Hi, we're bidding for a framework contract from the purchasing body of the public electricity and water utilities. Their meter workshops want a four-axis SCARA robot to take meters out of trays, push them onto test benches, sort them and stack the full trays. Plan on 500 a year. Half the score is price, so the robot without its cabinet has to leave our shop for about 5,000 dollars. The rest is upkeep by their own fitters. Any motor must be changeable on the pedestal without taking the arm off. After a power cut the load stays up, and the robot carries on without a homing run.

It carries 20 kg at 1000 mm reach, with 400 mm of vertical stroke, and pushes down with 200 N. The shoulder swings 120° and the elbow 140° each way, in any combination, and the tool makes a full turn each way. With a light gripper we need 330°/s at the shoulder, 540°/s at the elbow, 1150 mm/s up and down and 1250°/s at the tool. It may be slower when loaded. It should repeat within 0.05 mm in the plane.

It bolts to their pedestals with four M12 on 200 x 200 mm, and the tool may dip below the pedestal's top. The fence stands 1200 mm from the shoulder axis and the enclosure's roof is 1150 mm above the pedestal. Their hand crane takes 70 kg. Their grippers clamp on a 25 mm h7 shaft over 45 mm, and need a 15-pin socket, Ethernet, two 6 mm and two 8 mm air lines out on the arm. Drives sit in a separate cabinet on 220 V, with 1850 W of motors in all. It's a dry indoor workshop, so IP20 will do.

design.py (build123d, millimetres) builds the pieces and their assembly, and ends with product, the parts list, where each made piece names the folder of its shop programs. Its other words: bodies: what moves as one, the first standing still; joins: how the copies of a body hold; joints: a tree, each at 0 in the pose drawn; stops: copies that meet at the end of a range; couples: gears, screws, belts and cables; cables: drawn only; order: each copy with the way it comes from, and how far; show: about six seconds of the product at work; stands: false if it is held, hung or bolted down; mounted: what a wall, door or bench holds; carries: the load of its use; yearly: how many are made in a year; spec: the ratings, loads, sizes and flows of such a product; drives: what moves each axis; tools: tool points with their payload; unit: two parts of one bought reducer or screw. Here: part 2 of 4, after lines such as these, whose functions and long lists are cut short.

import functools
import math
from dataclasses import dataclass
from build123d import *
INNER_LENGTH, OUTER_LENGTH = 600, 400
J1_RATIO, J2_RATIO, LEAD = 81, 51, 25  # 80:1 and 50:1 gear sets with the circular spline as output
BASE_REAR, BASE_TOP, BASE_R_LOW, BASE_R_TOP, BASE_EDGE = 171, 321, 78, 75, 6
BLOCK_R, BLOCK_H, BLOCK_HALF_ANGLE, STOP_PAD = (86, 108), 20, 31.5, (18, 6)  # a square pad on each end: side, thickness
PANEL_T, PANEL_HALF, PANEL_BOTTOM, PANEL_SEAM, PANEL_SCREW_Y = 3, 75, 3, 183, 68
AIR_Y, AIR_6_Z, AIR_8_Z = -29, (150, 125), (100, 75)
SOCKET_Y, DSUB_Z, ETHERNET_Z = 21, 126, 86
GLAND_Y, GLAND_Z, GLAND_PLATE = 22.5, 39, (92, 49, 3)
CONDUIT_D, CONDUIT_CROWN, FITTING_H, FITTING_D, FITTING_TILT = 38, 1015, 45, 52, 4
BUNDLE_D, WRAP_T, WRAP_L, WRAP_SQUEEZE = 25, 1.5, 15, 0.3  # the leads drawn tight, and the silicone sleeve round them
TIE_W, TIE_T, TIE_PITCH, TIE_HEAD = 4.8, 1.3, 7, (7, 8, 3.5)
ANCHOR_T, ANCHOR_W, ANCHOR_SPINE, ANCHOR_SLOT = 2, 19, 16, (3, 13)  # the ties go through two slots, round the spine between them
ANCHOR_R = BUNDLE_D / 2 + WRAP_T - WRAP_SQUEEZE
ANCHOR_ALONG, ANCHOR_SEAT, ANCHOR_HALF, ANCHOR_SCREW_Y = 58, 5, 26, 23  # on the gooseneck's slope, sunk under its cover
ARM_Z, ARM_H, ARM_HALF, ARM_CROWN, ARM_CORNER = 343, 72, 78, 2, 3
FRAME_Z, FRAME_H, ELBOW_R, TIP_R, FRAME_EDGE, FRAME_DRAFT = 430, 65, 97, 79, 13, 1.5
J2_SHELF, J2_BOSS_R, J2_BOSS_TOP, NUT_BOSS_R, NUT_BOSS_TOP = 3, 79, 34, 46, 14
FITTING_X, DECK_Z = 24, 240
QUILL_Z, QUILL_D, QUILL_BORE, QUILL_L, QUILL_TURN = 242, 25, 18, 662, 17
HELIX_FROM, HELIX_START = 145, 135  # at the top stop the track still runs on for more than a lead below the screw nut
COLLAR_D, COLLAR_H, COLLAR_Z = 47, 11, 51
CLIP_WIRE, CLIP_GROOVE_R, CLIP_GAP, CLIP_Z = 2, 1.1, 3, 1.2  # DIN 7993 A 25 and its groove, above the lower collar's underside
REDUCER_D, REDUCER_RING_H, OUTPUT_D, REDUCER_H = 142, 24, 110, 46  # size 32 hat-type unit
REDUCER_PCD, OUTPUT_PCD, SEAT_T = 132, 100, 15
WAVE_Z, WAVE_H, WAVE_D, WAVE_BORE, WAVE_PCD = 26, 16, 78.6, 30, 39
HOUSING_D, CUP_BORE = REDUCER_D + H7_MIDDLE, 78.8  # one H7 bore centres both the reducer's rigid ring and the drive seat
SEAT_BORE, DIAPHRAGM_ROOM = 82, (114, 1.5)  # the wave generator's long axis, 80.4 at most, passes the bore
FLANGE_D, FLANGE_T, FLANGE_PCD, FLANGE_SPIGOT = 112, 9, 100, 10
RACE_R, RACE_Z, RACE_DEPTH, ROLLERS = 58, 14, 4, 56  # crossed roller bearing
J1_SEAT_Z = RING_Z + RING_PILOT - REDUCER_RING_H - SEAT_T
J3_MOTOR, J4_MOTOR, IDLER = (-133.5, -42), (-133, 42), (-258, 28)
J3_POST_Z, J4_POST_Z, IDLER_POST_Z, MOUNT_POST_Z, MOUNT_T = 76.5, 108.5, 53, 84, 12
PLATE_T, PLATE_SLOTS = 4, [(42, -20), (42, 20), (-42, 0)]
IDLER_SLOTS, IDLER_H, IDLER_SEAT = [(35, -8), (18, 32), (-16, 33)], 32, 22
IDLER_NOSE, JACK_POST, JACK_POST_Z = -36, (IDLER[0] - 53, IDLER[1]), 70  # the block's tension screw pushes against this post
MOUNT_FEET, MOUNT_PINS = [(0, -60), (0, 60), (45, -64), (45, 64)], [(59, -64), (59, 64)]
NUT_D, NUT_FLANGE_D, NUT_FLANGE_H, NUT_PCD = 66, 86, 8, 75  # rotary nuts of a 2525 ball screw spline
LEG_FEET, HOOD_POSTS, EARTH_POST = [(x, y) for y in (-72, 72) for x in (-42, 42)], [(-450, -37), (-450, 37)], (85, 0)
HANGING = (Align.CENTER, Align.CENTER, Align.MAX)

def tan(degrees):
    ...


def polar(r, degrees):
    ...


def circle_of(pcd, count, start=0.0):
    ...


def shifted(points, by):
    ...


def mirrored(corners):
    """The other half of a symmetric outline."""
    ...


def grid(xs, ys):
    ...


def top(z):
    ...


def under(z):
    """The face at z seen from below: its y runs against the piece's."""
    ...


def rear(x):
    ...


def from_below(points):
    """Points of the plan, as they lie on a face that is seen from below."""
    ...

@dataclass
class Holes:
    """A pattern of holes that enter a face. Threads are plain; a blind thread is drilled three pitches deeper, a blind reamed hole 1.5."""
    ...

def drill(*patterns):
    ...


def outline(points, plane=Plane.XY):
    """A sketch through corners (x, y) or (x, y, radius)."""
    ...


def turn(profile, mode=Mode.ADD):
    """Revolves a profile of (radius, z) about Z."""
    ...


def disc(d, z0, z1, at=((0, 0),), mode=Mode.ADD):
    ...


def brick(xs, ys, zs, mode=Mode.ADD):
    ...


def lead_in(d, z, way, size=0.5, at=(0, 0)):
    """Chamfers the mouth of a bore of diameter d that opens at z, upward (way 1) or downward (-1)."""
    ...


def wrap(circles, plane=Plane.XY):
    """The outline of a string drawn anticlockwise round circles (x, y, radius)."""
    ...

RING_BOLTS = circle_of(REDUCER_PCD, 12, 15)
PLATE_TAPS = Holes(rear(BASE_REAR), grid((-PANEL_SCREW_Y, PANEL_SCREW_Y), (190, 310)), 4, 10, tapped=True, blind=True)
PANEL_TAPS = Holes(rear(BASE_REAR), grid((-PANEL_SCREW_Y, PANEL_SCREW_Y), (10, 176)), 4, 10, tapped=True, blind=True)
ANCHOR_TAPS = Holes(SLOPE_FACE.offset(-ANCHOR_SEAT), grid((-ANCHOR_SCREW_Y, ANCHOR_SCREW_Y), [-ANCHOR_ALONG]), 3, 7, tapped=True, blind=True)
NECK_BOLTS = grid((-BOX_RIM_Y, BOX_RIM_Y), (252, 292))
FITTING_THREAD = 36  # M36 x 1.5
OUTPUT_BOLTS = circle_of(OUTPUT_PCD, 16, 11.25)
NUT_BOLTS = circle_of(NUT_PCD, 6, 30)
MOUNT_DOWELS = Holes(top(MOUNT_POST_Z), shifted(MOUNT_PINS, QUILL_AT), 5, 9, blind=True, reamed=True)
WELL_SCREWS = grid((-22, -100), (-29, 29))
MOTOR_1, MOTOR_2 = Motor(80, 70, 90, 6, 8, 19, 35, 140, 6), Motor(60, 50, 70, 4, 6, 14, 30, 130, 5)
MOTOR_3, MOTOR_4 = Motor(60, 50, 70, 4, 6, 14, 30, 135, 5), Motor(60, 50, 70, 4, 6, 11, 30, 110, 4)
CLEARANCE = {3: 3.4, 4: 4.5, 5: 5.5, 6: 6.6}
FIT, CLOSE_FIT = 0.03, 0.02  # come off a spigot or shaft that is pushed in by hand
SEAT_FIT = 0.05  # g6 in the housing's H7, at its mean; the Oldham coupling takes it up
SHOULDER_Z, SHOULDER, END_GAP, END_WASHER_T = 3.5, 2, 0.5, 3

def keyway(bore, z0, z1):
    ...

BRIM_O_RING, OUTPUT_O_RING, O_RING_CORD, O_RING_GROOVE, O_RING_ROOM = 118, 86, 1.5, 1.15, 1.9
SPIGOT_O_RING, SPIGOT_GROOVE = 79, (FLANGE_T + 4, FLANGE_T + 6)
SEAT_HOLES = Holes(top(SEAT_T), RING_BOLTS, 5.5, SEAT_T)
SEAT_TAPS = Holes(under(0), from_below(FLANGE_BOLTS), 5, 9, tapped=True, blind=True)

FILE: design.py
FLANGE_HOLES = Holes(under(0), SEAT_TAPS.at, 5.5, FLANGE_T)


def sealed_bore(d, h):
    """A bore as a run of a profile from z = h down, with a step at z = 0 for an O-ring round the spigot that enters there."""
    r = d / 2
    return [(r + 0.5, h), (r, h - 0.5), (r, O_RING_GROOVE + 0.3), (r + 0.3, O_RING_GROOVE), (r + O_RING_ROOM, O_RING_GROOVE), (r + O_RING_ROOM, 0)]


def seat_profile():
    r, bore, room, floor = (HOUSING_D - SEAT_FIT) / 2, SEAT_BORE / 2, DIAPHRAGM_ROOM[0] / 2, SEAT_T - DIAPHRAGM_ROOM[1]
    return [(r - 1, 0), (r, 1), (r, SEAT_T - 1), (r - 1, SEAT_T), (room, SEAT_T), (room, floor), (bore + 0.5, floor), (bore, floor - 0.5), (bore, 1.5),
            (bore + 0.7, 0)]


def make_drive_seat():
    """Backs the rim of the flexspline's brim, leaves its diaphragm free, and stays there when the motor is changed."""
    with BuildPart() as seat:
        turn(seat_profile())
        drill(SEAT_HOLES, SEAT_TAPS)
    return seat.part


def flange_profile(motor):
    r, spigot, end = FLANGE_D / 2, SEAT_BORE / 2 - CLOSE_FIT / 2, FLANGE_T + FLANGE_SPIGOT
    return [(r - 0.5, 0), (r, 0.5), (r, FLANGE_T - 0.5), (r - 0.5, FLANGE_T), (spigot, FLANGE_T), (spigot, end - 0.5),
            (spigot - 0.5, end)] + sealed_bore(motor.pilot, end)


def motor_taps(motor):
    """Blind where they lie inside the spigot's O-ring."""
    return Holes(under(0), motor.bolts(), motor.screw, FLANGE_T, tapped=True, blind=motor.pcd < SEAT_BORE)


def make_motor_flange(motor):
    """Centres the motor in the drive seat. Four screws free it, and the motor comes out with it and the wave generator."""
    with BuildPart() as flange:
        turn(flange_profile(motor))
        floor, (z0, z1) = SEAT_BORE / 2 - O_RING_GROOVE, SPIGOT_GROOVE
        turn([(floor, z0), (SEAT_BORE / 2, z0), (SEAT_BORE / 2, z1), (floor, z1)], Mode.SUBTRACT)
        drill(FLANGE_HOLES, motor_taps(motor))
    return flange.part


def make_j1_motor_flange():
    return make_motor_flange(MOTOR_1)


def make_j2_motor_flange():
    return make_motor_flange(MOTOR_2)


HUB_D, HUB_FLANGE_D, HUB_FLANGE_H, HUB_SPIGOT, HUB_RECESS = 32, 48, 8, 5, 25
HUB_L = WAVE_Z + SEAT_T + FLANGE_T - SHOULDER_Z  # from the motor's shoulder: it sets the wave generator's depth in the flexspline
WAVE_TAPS = Holes(top(HUB_L), circle_of(WAVE_PCD, 4, 45), 4, HUB_FLANGE_H, tapped=True)


def hub_profile(motor):
    r, spigot, end, step = motor.shaft / 2, WAVE_BORE / 2 - CLOSE_FIT / 2, HUB_L + HUB_SPIGOT, motor.shaft_l + END_GAP - SHOULDER_Z
    return [(r + 0.5, 0), (HUB_D / 2 - 0.5, 0), (HUB_D / 2, 0.5), (HUB_D / 2, HUB_L - HUB_FLANGE_H), (HUB_FLANGE_D / 2, HUB_L - HUB_FLANGE_H),
            (HUB_FLANGE_D / 2, HUB_L), (spigot, HUB_L), (spigot, end - 0.5), (spigot - 0.5, end), (HUB_RECESS / 2, end), (HUB_RECESS / 2, step), (r, step),
            (r, 0.5)]


def make_wave_hub(motor):
    """The end screw's washer bears on the step in its bore, and takes the wave generator's thrust."""
    with BuildPart() as hub:
        turn(hub_profile(motor))
        keyway(motor.shaft, 0, HUB_L + HUB_SPIGOT)
        drill(WAVE_TAPS)
    return hub.part


def make_j1_wave_hub():
    return make_wave_hub(MOTOR_1)


def make_j2_wave_hub():
    return make_wave_hub(MOTOR_2)


OUTPUT_TAPS = Holes(top(REDUCER_H), OUTPUT_BOLTS, 5, 14, tapped=True, blind=True)


def o_ring_groove(bore, z0):
    turn([(bore / 2 - 0.3, z0), (bore / 2 + 1.8, z0), (bore / 2 + 1.8, z0 + O_RING_GROOVE), (bore / 2 - 0.3, z0 + O_RING_GROOVE)], Mode.SUBTRACT)


def race(gap, way):
    """A V-groove of the crossed roller bearing, as a run of the profile from below."""
    return [(RACE_R + way * gap, RACE_Z - RACE_DEPTH + gap), (RACE_R + way * RACE_DEPTH, RACE_Z), (RACE_R + way * gap, RACE_Z + RACE_DEPTH - gap)]


def make_crossed_rollers():
    """Rollers that lean in and out by turns, on their spacers."""
    d = RACE_DEPTH * math.sqrt(2) - FIT
    with BuildPart() as rollers:
        turn([(RACE_R + x, RACE_Z + z) for x, z in circle_of(2, 4, 45)])
        with Locations(*[Rot(0, 0, 360 * k / ROLLERS) * Pos(RACE_R, 0, RACE_Z) * Rot(0, 45 * (-1) ** k, 0) for k in range(ROLLERS)]):
            Cylinder(d / 2, d - 0.3)
    return rollers.part


def make_flexspline():
    """The hat-shaped flexspline, bolted by its maker to the outer ring of the crossed roller bearing."""
    r, cup, bore = REDUCER_D / 2 - FIT / 2, CUP_BORE / 2, RACE_R + 0.3
    with BuildPart() as fixed:
        turn([(cup, 0.5), (cup + 0.5, 0), (r - 0.5, 0), (r, 0.5), (r, REDUCER_RING_H - 0.5), (r - 0.5, REDUCER_RING_H), (bore, REDUCER_RING_H),
              *race(0.3, 1)[::-1],
              (bore, 3), (cup + 0.7, 3), (cup + 0.7, REDUCER_H - 2), (cup, REDUCER_H - 2)])
        o_ring_groove(BRIM_O_RING, 0)
        disc(5.5, 0, REDUCER_RING_H, RING_BOLTS, Mode.SUBTRACT)
    return fixed.part


def make_circular_spline():
    """The circular spline on the inner ring of the crossed roller bearing, with its lip seal."""
    r, lip, teeth = OUTPUT_D / 2 - FIT / 2, REDUCER_RING_H - 0.5, CUP_BORE / 2 + 0.8
    with BuildPart() as output:
        turn([(42, 4), (RACE_R - 0.3, 4), *race(0.3, -1), (RACE_R - 0.3, lip - 1), (RACE_R + 0.28, lip), (r, lip), (r, REDUCER_H - 0.5),
              (r - 0.5, REDUCER_H), (teeth, REDUCER_H), (teeth, WAVE_Z), (42, WAVE_Z)])
        o_ring_groove(OUTPUT_O_RING, REDUCER_H - O_RING_GROOVE)
        drill(OUTPUT_TAPS)
    return output.part


WAVE_HOLES = Holes(top(WAVE_Z + WAVE_H), WAVE_TAPS.at, 4.5, WAVE_H, counterbore=(8, 7))


def make_wave_generator():
    """The cam with its thin ball bearing and the Oldham coupling that lets it centre itself."""
    with BuildPart() as cam:
        disc(WAVE_D, WAVE_Z, WAVE_Z + WAVE_H)
        disc(WAVE_BORE, WAVE_Z, WAVE_Z + WAVE_H, mode=Mode.SUBTRACT)
        turn([(31, WAVE_Z + WAVE_H - 2), (37, WAVE_Z + WAVE_H - 2), (37, WAVE_Z + WAVE_H), (31, WAVE_Z + WAVE_H)], Mode.SUBTRACT)
        drill(WAVE_HOLES)
    return cam.part


# ================================================================ Belt drives, all AT5

BELT_PITCH, BELT_T, GROOVE_DEPTH, GROOVE_TOP, GROOVE_FLANK, PITCH_LINE = 5, 1.5, 1.1, 3.6, 25, 0.61
# At peak torque and top speed together the teeth bear 1.4 times the pull of the second J4 belt (490 N), and 1.6 times that of the first (130 N).
J3_TEETH, J4_FIRST_TEETH, J4_SECOND_TEETH = (24, 36), (15, 60), (16, 64)
J3_BELT_Z, J4_FIRST_Z, J4_SECOND_Z = (51, 69), (90, 108), (16.5, 50.5)  # the small pulleys' teeth; belts are 2 narrower
SMALL_HUB, PULLEY_FLANGE, SPLINE_SPIGOT_D, SCREW_SPIGOT_D, HEAD_RECESS = 8, 1, 32, 29, (49, 6.5)
SKIRT_BORE, SKIRT_H = 88, 18  # the spline nut's pulley reaches down over the flange of the nut's ring
IDLER_D, BEARING_D, BEARING_W, BEARING_RING_D = 12, 32, 10, 18.4  # two 6201 bearings
IDLER_LIP, IDLER_HUB_D, SHIM_T = 2, 26, 1
LOCK_RING_D, LOCK_RING_H = 15, 4.5  # taper locking rings: the end screw wedges them between shaft and pulley, for 12 N m without play

SPACER_H, INNER_SPACER, OUTER_SPACER = IDLER_H - IDLER_LIP - 2 * BEARING_W, (IDLER_D + 0.1, 17), (27, BEARING_D - 0.1)  # bore, outside
IDLER_TOP = IDLER_POST_Z + IDLER_H


def pitch_r(teeth):
    return teeth * BELT_PITCH / math.pi / 2


def tip_r(teeth):
    return pitch_r(teeth) - PITCH_LINE


def groove(teeth, start=0.0):
    """The corners of an AT5 groove to ISO 17396, anticlockwise round the pulley."""
    flank = [(tip_r(teeth) - depth, depth * tan(GROOVE_FLANK) - GROOVE_TOP / 2) for depth in (start, GROOVE_DEPTH)]
    return flank + [(x, -y) for x, y in flank[::-1]]


def cut_teeth(teeth, z0, z1):
    with BuildSketch(top(z0)) as grooves:
        with PolarLocations(0, teeth):
            add(outline(groove(teeth, -0.2)))
    extrude(grooves.sketch, z1 - z0, dir=(0, 0, 1), mode=Mode.SUBTRACT)


def make_small_pulley(teeth, belt_z, bore, keyed=True):
    """A catalogue pulley with two flanges. A motor's has a hub and a keyway; the idler's is plain, and is pressed on."""
    start = SMALL_HUB if keyed else PULLEY_FLANGE
    end = start + belt_z[1] - belt_z[0]
    with BuildPart() as pulley:
        disc(2 * tip_r(teeth), start, end)
        cut_teeth(teeth, start, end)
        disc(bore + 10, 0, start)
        for z in (start - PULLEY_FLANGE, end):
            disc(2 * tip_r(teeth) + 5, z, z + PULLEY_FLANGE)
        disc(bore, 0, end + PULLEY_FLANGE, mode=Mode.SUBTRACT)
        if keyed:
            keyway(bore, 0, end + PULLEY_FLANGE)
    return pulley.part


def ring_profile(bore, r, h, recess=None):
    mouth = [(bore / 2 + 0.5, h), (bore / 2, h - 0.5)]
    if recess:
        mouth = [(recess[0] / 2, h), (recess[0] / 2, h - recess[1]), (bore / 2, h - recess[1])]
    return [(r - 0.3, 0), (r, 0.3), (r, h - 0.3), (r - 0.3, h), *mouth, (bore / 2, 0.5), (bore / 2 + 0.5, 0)]


IDLER_PULLEY_Z = IDLER_TOP + SHIM_T + END_GAP
SCREW_PULLEY_H, SPLINE_PULLEY_H, IDLER_PULLEY_H = J3_BELT_Z[1] - J3_BELT_Z[0], J4_SECOND_Z[1] - J4_SECOND_Z[0] - 1, J4_FIRST_Z[1] - IDLER_PULLEY_Z
IDLER_HUB_L = J4_FIRST_Z[0] - IDLER_PULLEY_Z
SCREW_PULLEY_PROFILE = ring_profile(SCREW_SPIGOT_D, tip_r(J3_TEETH[1]), SCREW_PULLEY_H, HEAD_RECESS)
SPLINE_PULLEY_PROFILE = [*ring_profile(SPLINE_SPIGOT_D, tip_r(J4_SECOND_TEETH[1]), SPLINE_PULLEY_H)[:-2], (SPLINE_SPIGOT_D / 2, SKIRT_H + 0.5),
                         (SPLINE_SPIGOT_D / 2 + 0.5, SKIRT_H), (SKIRT_BORE / 2, SKIRT_H), (SKIRT_BORE / 2, 0)]
IDLER_PULLEY_PROFILE = [(IDLER_HUB_D / 2, 0), (IDLER_HUB_D / 2, IDLER_HUB_L), (tip_r(J4_FIRST_TEETH[1]), IDLER_HUB_L),
                        *ring_profile(IDLER_D, tip_r(J4_FIRST_TEETH[1]), IDLER_PULLEY_H)[2:-2], (IDLER_D / 2, LOCK_RING_H - END_GAP),
                        (LOCK_RING_D / 2, LOCK_RING_H - END_GAP), (LOCK_RING_D / 2, 0.3), (LOCK_RING_D / 2 + 0.3, 0)]
SCREW_PULLEY_HOLES = Holes(top(SCREW_PULLEY_H - HEAD_RECESS[1]), circle_of(38, 6), 6.6, SCREW_PULLEY_H - HEAD_RECESS[1])
SPLINE_PULLEY_HOLES = Holes(top(SPLINE_PULLEY_H), circle_of(44, 6), 5.5, SPLINE_PULLEY_H - SKIRT_H, counterbore=(9.5, 7))
SPLINE_PULLEY_EYES = Holes(top(SPLINE_PULLEY_H), circle_of(70, 6, 30), 14, SPLINE_PULLEY_H - SKIRT_H)
IDLER_PULLEY_EYES = Holes(top(IDLER_PULLEY_H), circle_of(64, 6, 30), 20, IDLER_PULLEY_H - IDLER_HUB_L)  # a key reaches the block's screws through them


def make_screw_nut_pulley():
    with BuildPart() as pulley:
        turn(SCREW_PULLEY_PROFILE)
        cut_teeth(J3_TEETH[1], 0, SCREW_PULLEY_H)
        drill(SCREW_PULLEY_HOLES)
    return pulley.part


def make_spline_nut_pulley():
    with BuildPart() as pulley:
        turn(SPLINE_PULLEY_PROFILE)
        cut_teeth(J4_SECOND_TEETH[1], 0, SPLINE_PULLEY_H)
        drill(SPLINE_PULLEY_HOLES, SPLINE_PULLEY_EYES)
    return pulley.part


def make_idler_pulley():
    with BuildPart() as pulley:
        turn(IDLER_PULLEY_PROFILE)
        cut_teeth(J4_FIRST_TEETH[1], IDLER_HUB_L, IDLER_PULLEY_H)
        drill(IDLER_PULLEY_EYES)
    return pulley.part


def make_belt(small, large, teeth, belt_z):
    """The belt's back, without its teeth"""
    with BuildPart() as belt:
        for grow, mode in ((BELT_T, Mode.ADD), (0.01, Mode.SUBTRACT)):
            loop = wrap([(*at, tip_r(n) + grow) for at, n in zip((small, large), teeth)], top(belt_z[0] + 1))
            extrude(loop, belt_z[1] - belt_z[0] - 2, dir=(0, 0, 1), mode=mode)
    return belt.part


SHAFT_Z = J4_SECOND_Z[0] - PULLEY_FLANGE
SHAFT_L, SHAFT_COLLAR, SHAFT_COLLAR_D = J4_FIRST_Z[1] - 1 - SHAFT_Z, (J4_SECOND_Z[1] + PULLEY_FLANGE - SHAFT_Z, IDLER_POST_Z + IDLER_LIP - SHAFT_Z), 16
PINION_PRESS = 0.03  # s6 in the steel pinion's H7 bore: at its loosest it holds 50 N m, against 6.3 at peak
SHAFT_TAP = Holes(top(SHAFT_L), [(0, 0)], 6, 15, tapped=True, blind=True)


def shaft_profile():
    press, tight, slip = (IDLER_D + PINION_PRESS) / 2, IDLER_D / 2 + 0.003, IDLER_D / 2 - 0.01  # s6, k5 and g6
    seats_end = SHAFT_COLLAR[1] + 2 * BEARING_W + SPACER_H - 0.5
    return [(0, 0), (press - 0.5, 0), (press, 0.5), (press, SHAFT_COLLAR[0]), (SHAFT_COLLAR_D / 2, SHAFT_COLLAR[0]), (SHAFT_COLLAR_D / 2, SHAFT_COLLAR[1]),
            (tight, SHAFT_COLLAR[1]), (tight, seats_end), (slip, seats_end + 0.3), (slip, SHAFT_L - 0.5), (slip - 0.5, SHAFT_L), (0, SHAFT_L)]


def make_idler_shaft():
    with BuildPart() as shaft:
        turn(shaft_profile())
        drill(SHAFT_TAP)
    return shaft.part


SLOT_L, SLOT_W, HEAD_SLOT = 10.5, 5.5, (16, 11)
RETAINER_TAPS = Holes(top(IDLER_H), [polar(22, angle) for angle in (0, 90, 180)], 3, 8, tapped=True, blind=True)
RETAINER_T, BEARING_LIP_D = 2, 28
JACK_TAP = Holes(Plane((IDLER_NOSE, 0, 9), (0, -1, 0), (-1, 0, 0)), [(0, 0)], 4, 15, tapped=True, blind=True)


def idler_outline():
    return wrap([(IDLER_NOSE + 3, 5, 3), (IDLER_NOSE + 3, -5, 3), (0, 0, BEARING_D / 2 + 5)] + [(x, y, 11) for x, y in IDLER_SLOTS])


def make_idler_block():
    """Carries the intermediate shaft, and slides on its posts. The head of a screw in its nose pushes against a fourth, and tensions the second J4 belt."""
    with BuildPart() as block:
        with BuildSketch():
            add(idler_outline())
            Circle(BEARING_LIP_D / 2, mode=Mode.SUBTRACT)
            with Locations(*IDLER_SLOTS):
                SlotOverall(SLOT_L, SLOT_W, mode=Mode.SUBTRACT)
        extrude(amount=IDLER_H)
        with BuildSketch(top(IDLER_SEAT)):
            with Locations(*IDLER_SLOTS):
                SlotOverall(*HEAD_SLOT)
        extrude(amount=IDLER_H, mode=Mode.SUBTRACT)
        disc(BEARING_D, IDLER_LIP, IDLER_H, mode=Mode.SUBTRACT)
        lead_in(BEARING_D, IDLER_H, 1)
        drill(RETAINER_TAPS, JACK_TAP)
    return block.part


def spacer_profile(bore, d):
    return ring_profile(bore, d / 2, SPACER_H)


def make_spacer(bore, d):
    """Two, faced to one length, hold the bearings apart against the pull of the overhung belts."""
    with BuildPart() as spacer:
        turn(spacer_profile(bore, d))
    return spacer.part


def make_inner_spacer():
    return make_spacer(*INNER_SPACER)


def make_outer_spacer():
    return make_spacer(*OUTER_SPACER)


def make_bearing_retainer():
    with BuildPart() as plate:
        with BuildSketch():
            add(wrap([(0, 0, BEARING_D / 2 + 3)] + [(x, y, 5) for x, y in RETAINER_TAPS.at]))
            Circle(BEARING_LIP_D / 2, mode=Mode.SUBTRACT)
            with Locations(*RETAINER_TAPS.at):
                Circle(3.4 / 2, mode=Mode.SUBTRACT)
        extrude(amount=RETAINER_T)
    return plate.part


PLATE_HALF, PLATE_NOSE, PLATE_TAB_X, PLATE_TAB_L, TENSION_Z = 33, -54, 64, 28, -14
MOTOR_PLATE_TAPS = Holes(top(PLATE_T), MOTOR_3.bolts(), 4, PLATE_T, tapped=True)
TENSION_TAP = Holes(rear(PLATE_TAB_X), [(PLATE_SLOTS[1][1], TENSION_Z)], 4, PLATE_T, tapped=True)


def motor_plate_blank(end):
    """The plate seen from above, drawn on to x = end."""
    with BuildSketch() as blank:
        add(outline([(end, -PLATE_HALF), (end, PLATE_HALF), (-34, PLATE_HALF, 6), (PLATE_NOSE, 10, 6), (PLATE_NOSE, -10, 6), (-34, -PLATE_HALF, 6)]))
        Circle(MOTOR_3.pilot / 2 + 0.2, mode=Mode.SUBTRACT)
        with Locations(*PLATE_SLOTS):
            SlotOverall(SLOT_L, SLOT_W, mode=Mode.SUBTRACT)
    return blank.sketch


def make_motor_plate():
    """Slides on three posts; a screw in its tab pushes against one of them and tensions the belt."""
    t, x, end = PLATE_T, PLATE_TAB_X, PLATE_T - PLATE_TAB_L
    with BuildPart() as plate:
        extrude(outline([(PLATE_NOSE, 0), (x - t, 0, t), (x - t, end), (x, end), (x, t, 2 * t), (PLATE_NOSE, t)], Plane.XZ), PLATE_HALF, both=True)
        extrude(motor_plate_blank(x), PLATE_TAB_L, both=True, mode=Mode.INTERSECT)
        drill(MOTOR_PLATE_TAPS, TENSION_TAP)
    return plate.part


MOUNT_HOLES = Holes(top(MOUNT_T), MOUNT_FEET, 5.5, MOUNT_T)
MOUNT_PIN_HOLES = Holes(top(MOUNT_T), MOUNT_PINS, MOUNT_DOWELS.d + CLOSE_FIT, MOUNT_T, reamed=True)
SCREW_NUT_TAPS = Holes(top(MOUNT_T), NUT_BOLTS, 5, MOUNT_T, tapped=True)


def mount_outline():
    return wrap([(0, 0, NUT_FLANGE_D / 2 + 2)] + [(*at, 7) for at in (MOUNT_FEET[0], *MOUNT_PINS, MOUNT_FEET[1])])


def make_nut_mount():
    """Two dowels hold its bore in line with the spline nut's; their holes in the frame are reamed in the set-up that bores that seat."""
    with BuildPart() as mount:
        extrude(mount_outline(), MOUNT_T)
        disc(NUT_D, 0, MOUNT_T, mode=Mode.SUBTRACT)
        lead_in(NUT_D, MOUNT_T, 1)
        drill(MOUNT_HOLES, MOUNT_PIN_HOLES, SCREW_NUT_TAPS)
    return mount.part


# ================================================================ Quill

SPLINE_ANGLES, TRACK_R, TRACK_DEPTH = (45, 135, 225, 315), 1.6, 1
NUT_BODY_L, NUT_CORE_D = 23, 52
SPLINE_NUT_Z, SCREW_NUT_Z = (-50, 21), (-27, 31)  # from the flange's seat
BALL_D, BALL_PCD, BALLS, BALL_ROWS = 4.76, 53.5, 16, (-16, -2)
BUFFER_H, CUP_FOOT, CUP_ROOF, CUP_GAP, CUP_COVE = 5, 3, 3, 1, 1
CUP_H = SCREW_NUT_Z[1] + CUP_GAP + CUP_ROOF - NUT_FLANGE_H
QUILL_THREAD = (QUILL_D, 1.5)  # on the top end, under the stop nut
TOOL_FLAT = (10, 20, 0.5)  # from, to, depth
SPLINE_PULLEY_TAPS = Holes(top(SPLINE_NUT_Z[1]), SPLINE_PULLEY_HOLES.at, 5, 10, tapped=True, blind=True)
SCREW_PULLEY_TAPS = Holes(under(SCREW_NUT_Z[0]), SCREW_PULLEY_HOLES.at, 6, 10, tapped=True, blind=True)


def make_quill():
    """A hollow shaft with four straight ball tracks and a right-hand one, which runs out at the top. Tools clamp on its 25 h7 end."""
    r = QUILL_D / 2 - 0.01
    centre = r + TRACK_R - TRACK_DEPTH
    with BuildPart() as one_turn:
        with BuildLine() as helix:
            Helix(LEAD, LEAD, centre)
        track = outline([(r + 0.5, -2), (r + 0.5, 2), (r - 1.3, 0.6), (r - 1.3, -0.6)], Plane.XZ)  # straight flanks for the gothic arch
        sweep(track, helix.line, is_frenet=True)
    with BuildPart() as quill:
        turn([(QUILL_BORE / 2, 0), (r - 0.5, 0), (r, 0.5), (r, QUILL_L), (QUILL_BORE / 2, QUILL_L)])
        disc(2 * TRACK_R, 0, QUILL_L, [polar(centre, angle) for angle in SPLINE_ANGLES], Mode.SUBTRACT)
        for side in (-1, 1):
            brick((-r, r), (side * (r - TOOL_FLAT[2]), side * QUILL_D), TOOL_FLAT[:2], Mode.SUBTRACT)
        with Locations((0, 0, COLLAR_Z + CLIP_Z)):
            Torus((QUILL_D - CLIP_WIRE) / 2 + CLIP_GROOVE_R, CLIP_GROOVE_R, mode=Mode.SUBTRACT)
        with Locations(*[Pos(0, 0, z) * Rot(0, 0, HELIX_START) for z in range(HELIX_FROM, QUILL_L, LEAD)]):
            add(one_turn.part, mode=Mode.SUBTRACT)
    return quill.part


def cut_raceways():
    with Locations(*[(0, 0, z) for z in BALL_ROWS]):
        Torus(BALL_PCD / 2, BALL_D / 2 + FIT / 2, mode=Mode.SUBTRACT)


def make_ball_row():
    """One of the two rows of a nut's support bearing, in its cage."""
    with BuildPart() as row:
        turn([(BALL_PCD / 2 + x, z) for x, z in ((-0.4, -1), (0.4, -1), (0.4, 1), (-0.4, 1))])
        with PolarLocations(BALL_PCD / 2, BALLS):
            Sphere(BALL_D / 2)
    return row.part


def make_nut_ring():
    """The flanged outer ring of a rotary nut; the flange's seat is z = 0."""
    r, bore = NUT_D / 2 - FIT / 2, BALL_PCD - NUT_CORE_D / 2
    with BuildPart() as ring:
        turn([(bore, NUT_FLANGE_H), (NUT_FLANGE_D / 2, NUT_FLANGE_H), (NUT_FLANGE_D / 2, 0), (r, 0), (r, 0.5 - NUT_BODY_L), (r - 0.5, -NUT_BODY_L),
              (bore, -NUT_BODY_L)])
        cut_raceways()
        disc(5.5, 0, NUT_FLANGE_H, NUT_BOLTS, Mode.SUBTRACT)
    return ring.part


def make_spline_nut():
    (z0, z1), r, bore, spigot = SPLINE_NUT_Z, NUT_CORE_D / 2, QUILL_D / 2 + 0.02, SPLINE_SPIGOT_D / 2 - FIT / 2
    with BuildPart() as nut:
        turn([(bore, z0), (r - 3.5, z0), (r - 3.5, -26), (r, -26), (r, z1), (spigot, z1), (spigot, z1 + 2), (bore, z1 + 2)])
        cut_raceways()
        disc(2 * TRACK_R - 0.06, z0 + 3, z1 - 3, [polar(QUILL_D / 2 - 0.01 + TRACK_R - TRACK_DEPTH, angle) for angle in SPLINE_ANGLES])
        drill(SPLINE_PULLEY_TAPS)
    return nut.part


def make_screw_nut():
    (z0, z1), r, bore, spigot = SCREW_NUT_Z, NUT_CORE_D / 2, QUILL_D / 2 + 0.02, SCREW_SPIGOT_D / 2 - FIT / 2
    with BuildPart() as nut:
        turn([(bore, z0 - 2), (spigot, z0 - 2), (spigot, z0), (r, z0), (r, 14), (r - 2, 14), (r - 2, z1), (bore, z1)])
        cut_raceways()
        drill(SCREW_PULLEY_TAPS)
    return nut.part


CUP_PROFILE = [(NUT_FLANGE_D / 2 - 0.3, 0), (NUT_FLANGE_D / 2, 0.3), (NUT_FLANGE_D / 2, CUP_FOOT), (30, CUP_FOOT, CUP_COVE), (30, 10), (27, 10, CUP_COVE),
               (27, CUP_H - 0.5), (26.5, CUP_H), (QUILL_D / 2 + 1, CUP_H), (QUILL_D / 2 + 1, CUP_H - CUP_ROOF), (25, CUP_H - CUP_ROOF, CUP_COVE),
               (25, 7), (27, 7, CUP_COVE), (27, 0)]
CUP_HOLES = Holes(top(CUP_FOOT), NUT_BOLTS, 5.5, CUP_FOOT)


def make_buffer_seat():
    """A hardened and tempered cup over the screw nut, on the flange of its ring.
    The buffer stands still on it, so the quill can't lock there like a jam nut"""
    with BuildPart() as seat:
        turn(CUP_PROFILE)
        drill(CUP_HOLES)
    return seat.part


COLLAR_SCREW_X, COLLAR_SLIT, COLLAR_SEAT = 17.5, 1.5, 6
STOP_NUT_PROFILE = ring_profile(QUILL_D, COLLAR_D / 2, COLLAR_H)
CLIP_SEAT = CLIP_Z + CLIP_WIRE / math.sqrt(2)  # where the 45 degree cone that lies on the circlip meets the bore
COLLAR_PROFILE = STOP_NUT_PROFILE[:-2] + [(QUILL_D / 2, CLIP_SEAT), (QUILL_D / 2 + CLIP_SEAT, 0)]
COLLAR_FACE = Plane((COLLAR_SCREW_X, -COLLAR_D / 2, COLLAR_H / 2), (1, 0, 0), (0, -1, 0))
COLLAR_HOLE = Holes(COLLAR_FACE, [(0, 0)], 5.5, COLLAR_D / 2 - 0.5, counterbore=(9, COLLAR_D / 2 - COLLAR_SEAT))
COLLAR_TAP = Holes(COLLAR_FACE.offset(-COLLAR_D / 2), [(0, 0)], 5, 18, tapped=True)


def make_slit_collar(profile):
    with BuildPart() as collar:
        turn(profile)
        brick((0, COLLAR_D), (-COLLAR_SLIT / 2, COLLAR_SLIT / 2), (0, COLLAR_H), Mode.SUBTRACT)
        drill(COLLAR_HOLE, COLLAR_TAP)
        with Locations(COLLAR_FACE.location):
            Box(COLLAR_D, *COLLAR_HOLE.counterbore, align=(Align.MIN, Align.CENTER, Align.MAX), mode=Mode.SUBTRACT)
    return collar.part


def make_stop_collar():
    """The lower collar. It is pushed down onto the circlip before it is clamped, and its cone wedges that into the quill's groove. The circlip sets
    its height, and bears some 60 kN; the buffer takes an overrun at top speed with 20 kg (40 J) in 4 mm, with 30 kN."""
    return make_slit_collar(COLLAR_PROFILE)


def make_stop_nut():
    """The upper collar. Its bore is tapped, so the thread catches a falling quill and its load, and the clamp screw only locks it."""
    return make_slit_collar(STOP_NUT_PROFILE)


def make_circlip():
    with BuildPart() as ring:
        Torus(QUILL_D / 2, CLIP_WIRE / 2)
        brick((-QUILL_D, 0), (-CLIP_GAP / 2, CLIP_GAP / 2), (-CLIP_WIRE, CLIP_WIRE), Mode.SUBTRACT)
    return ring.part


# ================================================================ Panels, brackets and board

AIR_6, AIR_8, ETHERNET, GLAND, PILOT_LIGHT = (12, 1), (14, 1), (22, 1.5), (25, 1.5), (8, 0.75)  # threads and their pitches
PLUG_MOUNT, COUPLING = (16, 1.5), (12, 1)  # the same, of the brakes' connector
GLAND_WINDOW = (36, 28)  # behind the gland plate: round the glands' nuts, and between them, where the cabinet cables' sockets pass
DSUB_PITCH, DSUB_CUTOUT, DSUB_SHELL, DSUB_DEPTH = 33.3, (30.5, 13), (28.3, 10.7), 13  # DA-15 to IEC 60807: the cut-out for front mounting, the rear shell
PLATE_CORNER, NECK_Z, NECK_WINDOW = 6, 263, (48, 54, 8)  # the rear plate's origin is the middle of its cable way
PAD_T, PAD_HALF, PAD_Z, PAD_CORNER = 12, 58, (190, 299), 8
PLATE_HOLES = Holes(top(PANEL_T), shifted(PLATE_TAPS.at, (0, -NECK_Z)), 4.5, PANEL_T)
NECK_HOLES = Holes(top(PAD_T), shifted(NECK_BOLTS, (0, -NECK_Z)), 5.5, PAD_T)
PLATE_EARTH_TAP = Holes(top(PAD_T), [(-45, -55)], 4, 8, tapped=True, blind=True)
GLAND_BOLTS = grid((-40, 0, 40), (GLAND_Z - 19.5, GLAND_Z + 19.5))
BRACKET_BOLTS = [(-3, 130), (-3, 160)]
PANEL_M3_TAPS = Holes(top(PANEL_T), GLAND_BOLTS + BRACKET_BOLTS + grid([SOCKET_Y], (DSUB_Z - DSUB_PITCH / 2, DSUB_Z + DSUB_PITCH / 2)), 3, PANEL_T, tapped=True)


def pierce(d, at):
    with Locations(*at):
        Circle(d / 2, mode=Mode.SUBTRACT)


def dsub_shape(length, width):
    """The D, with sides at 10 degrees; length is taken over its sharp corners."""
    wide, narrow = length / 2, length / 2 - width * tan(10)
    return outline([(-width / 2, -wide, 2), (width / 2, -narrow, 2), (width / 2, narrow, 2), (-width / 2, wide, 2)])


def rear_plate_outline():
    z0, z1 = PANEL_SEAM + 0.3 - NECK_Z, BASE_TOP - 0.5 - NECK_Z
    return outline([(-PANEL_HALF, z0), (PANEL_HALF, z0), (PANEL_HALF, z1, PLATE_CORNER), (-PANEL_HALF, z1, PLATE_CORNER)])


def pad_outline():
    z0, z1 = (z - NECK_Z for z in PAD_Z)
    return outline([(x, z, PAD_CORNER) for x, z in ((-PAD_HALF, z0), (PAD_HALF, z0), (PAD_HALF, z1), (-PAD_HALF, z1))])


def make_rear_plate():
    """Its outer face is z = 0. A thick pad reaches into the hatch, and carries the gooseneck.
    The pad is left bare, so the four screws earth the gooseneck."""
    with BuildPart() as plate:
        extrude(rear_plate_outline(), PANEL_T, dir=(0, 0, 1))
        extrude(pad_outline(), PAD_T, dir=(0, 0, 1))
        with BuildSketch():  # cable way
            RectangleRounded(*NECK_WINDOW)
        extrude(amount=PAD_T, mode=Mode.SUBTRACT)
        drill(PLATE_HOLES, NECK_HOLES, PLATE_EARTH_TAP)
    return plate.part


def panel_blank():
    z0, z1 = PANEL_BOTTOM, PANEL_SEAM - 0.3
    with BuildSketch() as blank:
        add(outline([(-PANEL_HALF, z0, 2), (PANEL_HALF, z0, 2), (PANEL_HALF, z1), (-PANEL_HALF, z1)]))
        pierce(4.5, PANEL_TAPS.at)
        pierce(AIR_6[0] + 0.3, grid([AIR_Y], AIR_6_Z))
        pierce(AIR_8[0] + 0.3, grid([AIR_Y], AIR_8_Z))
        pierce(ETHERNET[0] + 0.3, [(SOCKET_Y, ETHERNET_Z)])
        pierce(GLAND_WINDOW[0], grid((-GLAND_Y, GLAND_Y), [GLAND_Z]))
        with Locations((0, GLAND_Z)):
            Rectangle(2 * GLAND_Y, GLAND_WINDOW[1], mode=Mode.SUBTRACT)
        with Locations((SOCKET_Y, DSUB_Z)):
            add(dsub_shape(*DSUB_CUTOUT), mode=Mode.SUBTRACT)
    return blank.sketch


def make_connector_panel():
    with BuildPart() as panel:
        extrude(panel_blank(), PANEL_T)
        drill(PANEL_M3_TAPS)
    return panel.part


def make_gland_plate():
    with BuildPart() as plate:
        with BuildSketch():
            RectangleRounded(*GLAND_PLATE[:2], 3)
            pierce(3.4, shifted(GLAND_BOLTS, (0, -GLAND_Z)))
            pierce(GLAND[0] + 0.3, grid((-GLAND_Y, GLAND_Y), [0]))
        extrude(amount=GLAND_PLATE[2])
    return plate.part


# The board's bracket: its web lies on z = 0, x runs from the panel into the base, and y is the height
SHEET_T, BRACKET_Y, BRACKET_Z, BRACKET_L, BRACKET_H, BRACKET_FLANGE = 3, -16, 145, 116, 60, 22
BOARD, BOARD_X, STANDOFF_H, STANDOFF_D = (68, 54, 1.6), 46, 8, 4.2
BOARD_BOLTS = grid((-30, 30), (-23, 23))
BOARD_PLUGS = {"cabinet": (0, -14), "J1": (-9, 18), "J2": (9, 18), "J3": (-9, 8), "J4": (9, 8), "battery": (27, -6), "next battery": (27, 6)}
BATTERY_BOX, BATTERY_X = (30, 56, 17), 98
APRON_X, APRON_Y = (40, 131), -82  # the web runs on downward, and holds the plugs that part the robot's harness from the cabinet's cable
MOTOR_PLUG_AT, BRAKE_PLUG_AT = (92, -45), (68, -68)
WAY_PITCH, SHROUD, SHROUD_CUTOUT, PLUG_FLANGE, PLUG_SCREW_PITCH = 5.08, (46, 16, 16), (48, 16.5), (68, 16, 2.5), 60  # of the motors' connector
MOTOR_PLUG_TAPS = Holes(under(0), from_below(shifted(grid((-PLUG_SCREW_PITCH / 2, PLUG_SCREW_PITCH / 2), [0]), MOTOR_PLUG_AT)), 3, SHEET_T, tapped=True)
BRACKET_EARTH_TAP = Holes(top(SHEET_T), [(50, -70)], 4, SHEET_T, tapped=True)
BATTERY_TAPS = Holes(top(SHEET_T), grid([BATTERY_X], (-12, 12)), 3, SHEET_T, tapped=True)
BRACKET_HOLES = Holes(Plane((SHEET_T, 0, 0), (0, 1, 0), (1, 0, 0)), [(z - BRACKET_Z, y - BRACKET_Y) for y, z in BRACKET_BOLTS], 3.4, SHEET_T)


def bracket_blank(start):
    """The web seen from above, drawn on to x = start."""
    half, (x0, x1) = BRACKET_H / 2, APRON_X
    with BuildSketch() as blank:
        add(outline([(start, -half), (x0, -half, 3), (x0, APRON_Y, 5), (x1, APRON_Y, 5), (x1, -half, 5), (BRACKET_L, -half, 3),
                     (BRACKET_L, half, 5), (start, half)]))
        pierce(PLUG_MOUNT[0] + 0.3, [BRAKE_PLUG_AT])
        with Locations(MOTOR_PLUG_AT):
            RectangleRounded(*SHROUD_CUTOUT, 1, mode=Mode.SUBTRACT)
    return blank.sketch


def make_board_bracket():
    t = SHEET_T
    with BuildPart() as bracket:
        extrude(outline([(0, 0, 2 * t), (APRON_X[1], 0), (APRON_X[1], t), (t, t, t), (t, BRACKET_FLANGE), (0, BRACKET_FLANGE)], Plane.XZ), -APRON_Y, both=True)
        extrude(bracket_blank(0), BRACKET_FLANGE, dir=(0, 0, 1), mode=Mode.INTERSECT)
        disc(STANDOFF_D, 0, t, shifted(BOARD_BOLTS, (BOARD_X, 0)), Mode.SUBTRACT)
        drill(BRACKET_HOLES, BATTERY_TAPS, BRACKET_EARTH_TAP, MOTOR_PLUG_TAPS)
    return bracket.part


def make_encoder_board():
    """Shares out the encoder cable and its screen to the four motors, and feeds their backup voltage.
    Its lamp is for service, with the panel off"""
    with BuildPart() as board:
        with BuildSketch():
            RectangleRounded(*BOARD[:2], 2)
            pierce(3.2, BOARD_BOLTS)
        extrude(amount=BOARD[2])
    return board.part


# The deck under the hood's well, and its two legs
DECK_T, DECK_X, DECK_HALF, DECK_CORNER = 4, (-130, 62), 48, 24
DECK_AIR_6, DECK_AIR_8 = grid([-51], (-13, 13)), grid([-76], (-13, 13))
DECK_ETHERNET, DECK_LAMP, DECK_BUTTON, DECK_DSUB = (-24, 0), (-98, -10), (-98, 10), (-113, 0)
LEG_Y, LEG_HALF, LEG_FOOT, LEG_FLANGE, LEG_BOLTS = 52, 49, 26, 20, grid((-30, 30), (-41, 41))
LEG_H, LEG_WINDOW = DECK_Z - DECK_T - FRAME_H, (50, 90)
DECK_M4_TAPS = Holes(top(DECK_T), LEG_BOLTS + WELL_SCREWS, 4, DECK_T, tapped=True)
DECK_M3_TAPS = Holes(top(DECK_T), grid([DECK_DSUB[0]], (-DSUB_PITCH / 2, DSUB_PITCH / 2)), 3, DECK_T, tapped=True)
LEG_FOOT_HOLES = Holes(top(SHEET_T), [(x, y - LEG_Y) for x, y in LEG_FEET if y > 0], 4.5, SHEET_T)
LEG_TOP_HOLES = Holes(top(LEG_H), [(x, y - LEG_Y) for x, y in LEG_BOLTS if y > 0], 4.5, SHEET_T)
LEG_CORNER = 7


def deck_blank():
    with BuildSketch() as blank:
        with Locations((sum(DECK_X) / 2, 0)):
            RectangleRounded(DECK_X[1] - DECK_X[0], 2 * DECK_HALF, DECK_CORNER)
        for d, at in ((FITTING_THREAD, [(FITTING_X, 0)]), (ETHERNET[0], [DECK_ETHERNET]), (AIR_6[0], DECK_AIR_6), (AIR_8[0], DECK_AIR_8),
                      (PILOT_LIGHT[0], [DECK_LAMP, DECK_BUTTON])):
            pierce(d + 0.3, at)
        with Locations(DECK_DSUB):
            add(dsub_shape(*DSUB_CUTOUT), mode=Mode.SUBTRACT)
    return blank.sketch


def make_user_deck():
    with BuildPart() as deck:
        extrude(deck_blank(), DECK_T)
        drill(DECK_M4_TAPS, DECK_M3_TAPS)
    return deck.part


def make_deck_leg():
    t = SHEET_T
    with BuildPart() as leg:
        extrude(outline([(0, 0, 2 * t), (LEG_FOOT, 0), (LEG_FOOT, t), (t, t, t), (t, LEG_H, 2 * t), (-LEG_FLANGE, LEG_H), (-LEG_FLANGE, LEG_H - t),
                         (0, LEG_H - t, t)], Plane.YZ),
                LEG_HALF, both=True)
        fillet(leg.edges().filter_by(Axis.Z).group_by(Axis.Y)[-1], LEG_CORNER)
        with BuildSketch(Plane.XZ):
            with Locations((0, LEG_H / 2)):
                RectangleRounded(*LEG_WINDOW, 10)
        extrude(amount=-t, mode=Mode.SUBTRACT)
        drill(LEG_FOOT_HOLES, LEG_TOP_HOLES)
    return leg.part


def tie_slots():
    with Locations(*grid((-(ANCHOR_SPINE + ANCHOR_SLOT[0]) / 2, (ANCHOR_SPINE + ANCHOR_SLOT[0]) / 2), [0])):
        RectangleRounded(*ANCHOR_SLOT, 0.5, mode=Mode.SUBTRACT)

def make_neck_anchor():
    """Bridges the gooseneck's channel. The harness is tied to it outside, and it is then screwed in"""
    with BuildPart() as plate:
        with BuildSketch():
            RectangleRounded(2 * ANCHOR_HALF, ANCHOR_W, 3)
            tie_slots()
            pierce(CLEARANCE[ANCHOR_TAPS.d], shifted(ANCHOR_TAPS.at, (0, ANCHOR_ALONG)))
        extrude(amount=ANCHOR_T)
    return plate.part


# The deck's anchor, from the bundle's axis at the legs' top flanges: it hangs by two ears on the rear deck screws, round the fitting's nut
EAR_Y, EAR_END, EAR_DROP = (33, 49), -1, 15
EAR_HOLES = Holes(top(0), shifted(LEG_BOLTS[2:], (-FITTING_X, 0)), 4.5, ANCHOR_T)


def deck_anchor_blank(ear, plane=Plane.XY):
    """The web about the middle of its slots, with its arms drawn on to y = ear."""
    half = [(EAR_Y[1], -ANCHOR_W / 2, 5), (EAR_Y[1], ear), (EAR_Y[0], ear), (EAR_Y[0], ANCHOR_W / 2, 1)]
    with BuildSketch(plane) as blank:
        add(outline(half + mirrored(half)))
        tie_slots()
    return blank.sketch


def make_deck_anchor():
    t, x = ANCHOR_T, ANCHOR_R
    with BuildPart() as anchor:
        low = -EAR_DROP - ANCHOR_W / 2
        extrude(outline([(EAR_END, -t), (x, -t, t), (x, low), (x + t, low), (x + t, 0, 2 * t), (EAR_END, 0)], Plane.XZ), EAR_Y[1], both=True)
        extrude(deck_anchor_blank(EAR_DROP, rear(EAR_END).shift_origin((EAR_END, 0, -EAR_DROP))), x + t - EAR_END, dir=(1, 0, 0), mode=Mode.INTERSECT)
        drill(EAR_HOLES)
    return anchor.part


# ================================================================ Bought fittings and fasteners

BULKHEAD_L, FITTING_SHANK, FITTING_BORE, GLAND_SHANK, LIGHT_L = 16, 12, 30, 11, 12
FITTING_HEX, FITTING_FLANGE, FITTING_WINDOW, FITTING_RIB = (54, 12), (58, 2.5), (12.5, 12), (3.5, 17, 13.6)  # a rib's width, length and angle to the next
AIR_NUTS, PLUG_NUT = [(AIR_6[0], 15, 4), (AIR_8[0], 17, 4)], (PLUG_MOUNT[0], 19, 3)  # as sold with them: thread, across flats, height
PLUG_BACK, PLUG_SHOULDER, COUPLING_L, BRAKE_SOCKET_L, MOTOR_SOCKET_L = 14, 8, 8, 42, 14
CONTACT_BLOCK, LATCH, CATCH = (42, 12, 12), (1.5, 8, 7), 0.7  # the motor socket's nose; a latch's thickness, width and reach down the shroud
WAYS = grid([WAY_PITCH * (k - 3.5) for k in range(8)], (-WAY_PITCH / 2, WAY_PITCH / 2))
POWER_CABLE_D, SIGNAL_CABLE_D = 16, 11


def hexagon(across_flats, z0, z1, mode=Mode.ADD, turned=0):
    with BuildSketch(top(z0)) as sketch:
        RegularPolygon(across_flats / 2, 6, major_radius=False, rotation=turned)
    extrude(sketch.sketch, z1 - z0, dir=(0, 0, 1), mode=mode)


def make_conduit_fitting(tilt, turned):
    """A swivelling fitting with a catch in each of its four windows, and ribs to grip between them; the one on the hood leans toward the shoulder."""
    r, (rib_w, rib_l, rib_pitch), middle = FITTING_D / 2, FITTING_RIB, FITTING_H - 12.5
    with BuildPart(mode=Mode.PRIVATE) as socket:
        turn([(FITTING_BORE / 2, 9), (r, 9), (r, FITTING_H - 0.5), (r - 0.5, FITTING_H), (CONDUIT_D / 2 + 0.3, FITTING_H), (CONDUIT_D / 2 + 0.3, 20),
              (FITTING_BORE / 2, 20)])
        with Locations((0, 0, middle)):
            with PolarLocations(r - 4, 4, turned):
                Box(12, *FITTING_WINDOW, mode=Mode.SUBTRACT)
            Torus(r - 4, 2.5)
        with Locations((0, 0, middle + FITTING_WINDOW[1] / 2)):
            for k in range(4):
                with PolarLocations(r - 0.4, 4, turned + 45 + rib_pitch * (k - 1.5)):
                    Box(2, rib_w, rib_l, align=HANGING)
    with BuildPart() as fitting:
        hexagon(FITTING_HEX[0], 0, FITTING_HEX[1], turned=turned - 90)
        disc(FITTING_FLANGE[0], 0, FITTING_HEX[1], mode=Mode.INTERSECT)
        disc(FITTING_FLANGE[0], 0, FITTING_FLANGE[1])
        disc(FITTING_THREAD, -FITTING_SHANK, 0)
        disc(FITTING_BORE, -FITTING_SHANK, FITTING_HEX[1], mode=Mode.SUBTRACT)
        add(socket.part, rotation=(0, tilt, 0))
    return fitting.part


def make_harness_sleeve():
    """Pads the leads under the ties."""
    r = (BUNDLE_D - WRAP_SQUEEZE) / 2
    with BuildPart() as sleeve:
        turn([(r, -WRAP_L / 2), (r + WRAP_T, -WRAP_L / 2), (r + WRAP_T, WRAP_L / 2), (r, WRAP_L / 2)])
    return sleeve.part


def make_cable_tie():
    """Round the sleeve and the spine of the anchor, which lies on its +x side. A gun draws it to 50 N"""
    with BuildPart() as tie:
        for grow, mode in ((TIE_T, Mode.ADD), (0.02, Mode.SUBTRACT)):
            corners = [(ANCHOR_R + ANCHOR_T, y, grow) for y in (-ANCHOR_SPINE / 2, ANCHOR_SPINE / 2)]
            extrude(wrap([(0, 0, ANCHOR_R + grow)] + corners), TIE_W / 2, both=True, mode=mode)
        with PolarLocations(ANCHOR_R + (TIE_T + TIE_HEAD[2]) / 2 + 0.2, 1, 135):
            Box(TIE_T + TIE_HEAD[2] - 0.4, *TIE_HEAD[:2])
    return tie.part


def make_air_bulkhead(thread, tube):
    with BuildPart() as union:
        disc(thread[0], -BULKHEAD_L, 0)
        hexagon(thread[0] + 5, 0, 4)
        disc(thread[0], 4, tube + 3)
        disc(tube + 5, tube + 3, tube + 5)
        disc(tube + 0.2, -BULKHEAD_L, tube + 5, mode=Mode.SUBTRACT)
    return union.part


def make_ethernet_port():
    with BuildPart() as port:
        turn([(0, -BULKHEAD_L), (ETHERNET[0] / 2, -BULKHEAD_L), (ETHERNET[0] / 2, 0), (14, 0), (14, 3), (11, 5), (0, 5)])
        brick((-6, 6), (-4, 4), (-9, 5), Mode.SUBTRACT)  # RJ45
        brick((-3, 3), (4, 6.5), (-9, 5), Mode.SUBTRACT)
    return port.part


def make_gland(cable):
    """Its cap squeezes a rubber ring onto the sheath of one cable."""
    with BuildPart() as gland:
        turn([(8.5, -GLAND_SHANK), (GLAND[0] / 2, -GLAND_SHANK), (GLAND[0] / 2, 0), (14, 0), (14, 6), (16, 6), (16, 19, 5), (8.5, 19)])
        hexagon(32, 0, 4)
        with Locations((0, 0, 10)):
            with PolarLocations(16, 12):
                Box(1.4, 2.5, 8, mode=Mode.SUBTRACT)
        disc(18, 0, 10)
        disc(cable, 0, 10, mode=Mode.SUBTRACT)
    return gland.part


def make_motor_plug():
    """The robot's half of the motors' connector, which is dead when parted: pins in a shroud, with a keyway and a catch at each end"""
    (length, width, h), (nose_l, nose_w, nose_h) = SHROUD, CONTACT_BLOCK
    with BuildPart() as plug:
        with BuildSketch():
            RectangleRounded(*PLUG_FLANGE[:2], 2)
            pierce(CLEARANCE[MOTOR_PLUG_TAPS.d], grid((-PLUG_SCREW_PITCH / 2, PLUG_SCREW_PITCH / 2), [0]))
        extrude(amount=-PLUG_FLANGE[2])
        with BuildSketch():
            RectangleRounded(length, width, 1)
        extrude(amount=h)
        brick((-nose_l / 2, nose_l / 2), (-nose_w / 2, nose_w / 2), (-PLUG_BACK, 0))
        ramp = [(length / 2, h - 1), (length / 2 + CATCH, h - 3.5), (length / 2 + CATCH, h - 4)]
        extrude(outline(ramp + mirrored(ramp), Plane.XZ), LATCH[1] / 2, both=True)
        brick((-nose_l / 2 - 0.1, nose_l / 2 + 0.1), (-nose_w / 2 - 0.1, nose_w / 2 + 0.1), (h - nose_h - 0.2, h), Mode.SUBTRACT)
        brick((9, 12), (0, nose_w / 2 + 1), (h - nose_h - 0.2, h), Mode.SUBTRACT)
        disc(1.6, h - nose_h - 0.2, h - 4, WAYS)
    return plug.part


def make_motor_socket():
    """The cabinet's half: each live contact lies deep in a hole of its own. A key lets it in one way only,
    and two latches hold it until their tails are squeezed"""
    (length, width, _), (nose_l, nose_w, nose_h), (t, latch_w, reach) = SHROUD, CONTACT_BLOCK, LATCH
    x = length / 2 + CATCH + 0.1
    with BuildPart() as socket:
        with BuildSketch():
            RectangleRounded(length, width, 1)
        extrude(amount=MOTOR_SOCKET_L)
        brick((-nose_l / 2, nose_l / 2), (-nose_w / 2, nose_w / 2), (-nose_h, 0))
        brick((9.1, 11.9), (0, nose_w / 2 + 0.9), (-nose_h, 0))
        arm = [(length / 2, 7), (x, 7), (x + 1, MOTOR_SOCKET_L), (x + 1 + t, MOTOR_SOCKET_L), (x + t, 7), (x + t, -reach), (x, -reach), (x - CATCH, -4.6),
               (x - CATCH, -4.1), (x, -4.1), (x, 7 - t), (length / 2, 7 - t)]
        for corners in (arm, mirrored(arm)):
            extrude(outline(corners, Plane.XZ), latch_w / 2, both=True)
        disc(1.7, -nose_h, -3, WAYS, Mode.SUBTRACT)
    return socket.part


def make_brake_plug():
    """A male M12 connector to IEC 61076-2, put through its plate from the side of its lead"""
    with BuildPart() as plug:
        disc(14, -PLUG_BACK, -4)
        hexagon(PLUG_NUT[1], -4, 0)
        disc(PLUG_MOUNT[0], 0, PLUG_SHOULDER)
        disc(COUPLING[0], PLUG_SHOULDER, PLUG_SHOULDER + COUPLING_L)
    return plug.part


def make_brake_socket():
    """Its female half, with a coupling nut"""
    r, end = COUPLING[0] / 2, BRAKE_SOCKET_L
    with BuildPart() as socket:
        turn([(0, COUPLING_L + 1), (r, COUPLING_L + 1), (r, 0), (8, 0), (8, 12), (7, 12), (7, end - 8), (5, end), (0, end)])
    return socket.part


def make_window_grommet():
    """Edging that keeps the harness off the rim of the rear plate's cable way"""
    with BuildPart() as grommet:
        for grow, z0, z1, mode in ((0.2, 1, PAD_T, Mode.ADD), (3, PAD_T, PAD_T + 1.5, Mode.ADD), (-1.5, 1, PAD_T + 1.5, Mode.SUBTRACT)):
            with BuildSketch(top(z0)):
                RectangleRounded(NECK_WINDOW[0] + 2 * grow, NECK_WINDOW[1] + 2 * grow, NECK_WINDOW[2] + grow)
            extrude(amount=z1 - z0, mode=mode)
    return grommet.part


def make_dsub():
    """The user lead's keyed plug, 20 x 6, goes into the header on its back."""
    with BuildPart() as socket:
        with BuildSketch():
            RectangleRounded(12.5, 39.2, 1.5)
            pierce(3.1, grid([0], (-DSUB_PITCH / 2, DSUB_PITCH / 2)))
        extrude(amount=1)
        extrude(outline([(-4, -12.4, 2), (4, -11, 2), (4, 11, 2), (-4, 12.4, 2)], top(1)), 6, dir=(0, 0, 1))
        extrude(dsub_shape(*DSUB_SHELL), 5, dir=(0, 0, -1))
        brick((-4, 4), (-11, 11), (-DSUB_DEPTH, -5))
        disc(1.1, 3, 7, [(-1.4, 2.74 * (k - 3.5)) for k in range(8)] + [(1.4, 2.74 * (k - 3)) for k in range(7)], Mode.SUBTRACT)
    return socket.part


def make_jack_screw():
    with BuildPart() as post:
        disc(3, -5, 0)
        hexagon(4.75, 0, 5)
        disc(2.5, 1, 5, mode=Mode.SUBTRACT)
    return post.part


def make_pilot_light(height):
    """A lamp or a push button for an 8 mm hole."""
    with BuildPart() as light:
        turn([(0, -LIGHT_L), (PILOT_LIGHT[0] / 2, -LIGHT_L), (PILOT_LIGHT[0] / 2, 0), (6, 0), (6, 2), (3.5, 2), (3.5, height, 1.5), (0, height)])
    return light.part


def make_battery_box():
    w, length, h = BATTERY_BOX
    with BuildPart() as box:
        brick((-w / 2, w / 2), (-length / 2, length / 2), (0, 7))
        with Locations(*[Pos(x, 0, h - 7.25) * Rot(90, 0, 0) for x in (-7.7, 7.7)]):
            Cylinder(7.25, 50)
        disc(7, 2, h, shifted(BATTERY_TAPS.at, (-BATTERY_X, 0)), Mode.SUBTRACT)
        disc(3.4, 0, 2, shifted(BATTERY_TAPS.at, (-BATTERY_X, 0)), Mode.SUBTRACT)
    return box.part


LUG_T, LUG_END, SERRATED_T, BONDING_T, WASHER_T = 0.8, 15, 0.5, 0.4, 0.8


def make_earth_lug():
    with BuildPart() as lug:
        disc(8, 0, LUG_T)
        brick((-2, 2), (0, 8), (0, LUG_T))
        brick((-2.2, 2.2), (7, LUG_END), (0, 4.4))
        disc(4.3, 0, LUG_T, mode=Mode.SUBTRACT)
    return lug.part


def make_ring(bore, d, h):
    with BuildPart() as ring:
        with BuildSketch():
            Circle(d / 2)
            Circle(bore / 2, mode=Mode.SUBTRACT)
        extrude(amount=h)
    return ring.part


def make_nut(bore, across_flats, h):
    with BuildPart() as nut:
        hexagon(across_flats, 0, h)
        disc(bore, 0, h, mode=Mode.SUBTRACT)
    return nut.part


def make_dowel(d, length):
    with BuildPart() as pin:
        turn([(0, 0), (0.45 * d, 0), (d / 2, 0.15 * d), (d / 2, length - 0.15 * d), (0.45 * d, length), (0, length)])
    return pin.part


def make_end_washer(screw):
    return make_ring(CLEARANCE[screw], 4 * screw, END_WASHER_T)


def make_o_ring(bore):
    with BuildPart() as ring:
        Torus((bore + O_RING_CORD) / 2, O_RING_CORD / 2)
    return ring.part


CAP_HEADS = {3: (5.5, 2.5), 4: (7, 3), 5: (8.5, 4), 6: (10, 5), 10: (16, 8), 14: (21, 12)}  # head, key
BUTTON_HEADS = {3: (5.7, 1.65, 2), 4: (7.6, 2.2, 2.5)}  # head, height, key


@functools.cache
def make_screw(standard, d, length):
    shank = [(0, -length), (0.4 * d, -length), (d / 2, 0.1 * d - length), (d / 2, 0)]
    with BuildPart() as screw:
        if standard == "ISO4762":
            head, key = CAP_HEADS[d]
            turn(shank + [(head / 2, 0), (head / 2, 0.9 * d), (head / 2 - 0.1 * d, d), (0, d)])
            hexagon(key, 0.45 * d, d, Mode.SUBTRACT)
        elif standard == "ISO7380":
            head, h, key = BUTTON_HEADS[d]
            turn(shank + [(head / 2, 0), (head / 2, 0.15 * h), (0.45 * head, 0.4 * h), (0.22 * head, h), (0, h)])
            hexagon(key, 0.4 * h, h, Mode.SUBTRACT)
        else:
            turn(shank + [(0, 0)])
            hexagon(1.75 * d, 0, 0.7 * d)
    return screw.part


# ================================================================ Places

FLIP = Rot(180, 0, 0)
INNER = Pos(0, 0, ARM_Z)
OUTER = Pos(-INNER_LENGTH, 0, FRAME_Z)
J1_DRIVE = Pos(0, 0, J1_SEAT_Z + SEAT_T)
J2_DRIVE = OUTER * Pos(0, 0, J2_SHELF + REDUCER_RING_H) * FLIP
DRIVES = [J1_DRIVE, J2_DRIVE]
SEAT, FLANGE, WAVE_HUB = Pos(0, 0, -SEAT_T), Pos(0, 0, -SEAT_T - FLANGE_T), Pos(0, 0, WAVE_Z - HUB_L)
IN_GROOVE = Pos(0, 0, O_RING_GROOVE / 2)
ON_SPIGOT = FLANGE * Pos(0, 0, sum(SPIGOT_GROOVE) / 2)
STOP_PADS = [Pos(0, 0, BASE_TOP + BLOCK_H / 2) * Rot(0, 0, side * BLOCK_HALF_ANGLE) * Pos(sum(BLOCK_R) / 2, 0) * Rot(-90 * side, 0, 0) for side in (-1, 1)]
J3_PLATE, J4_PLATE = OUTER * Pos(*J3_MOTOR, J3_POST_Z), OUTER * Pos(*J4_MOTOR, J4_POST_Z)
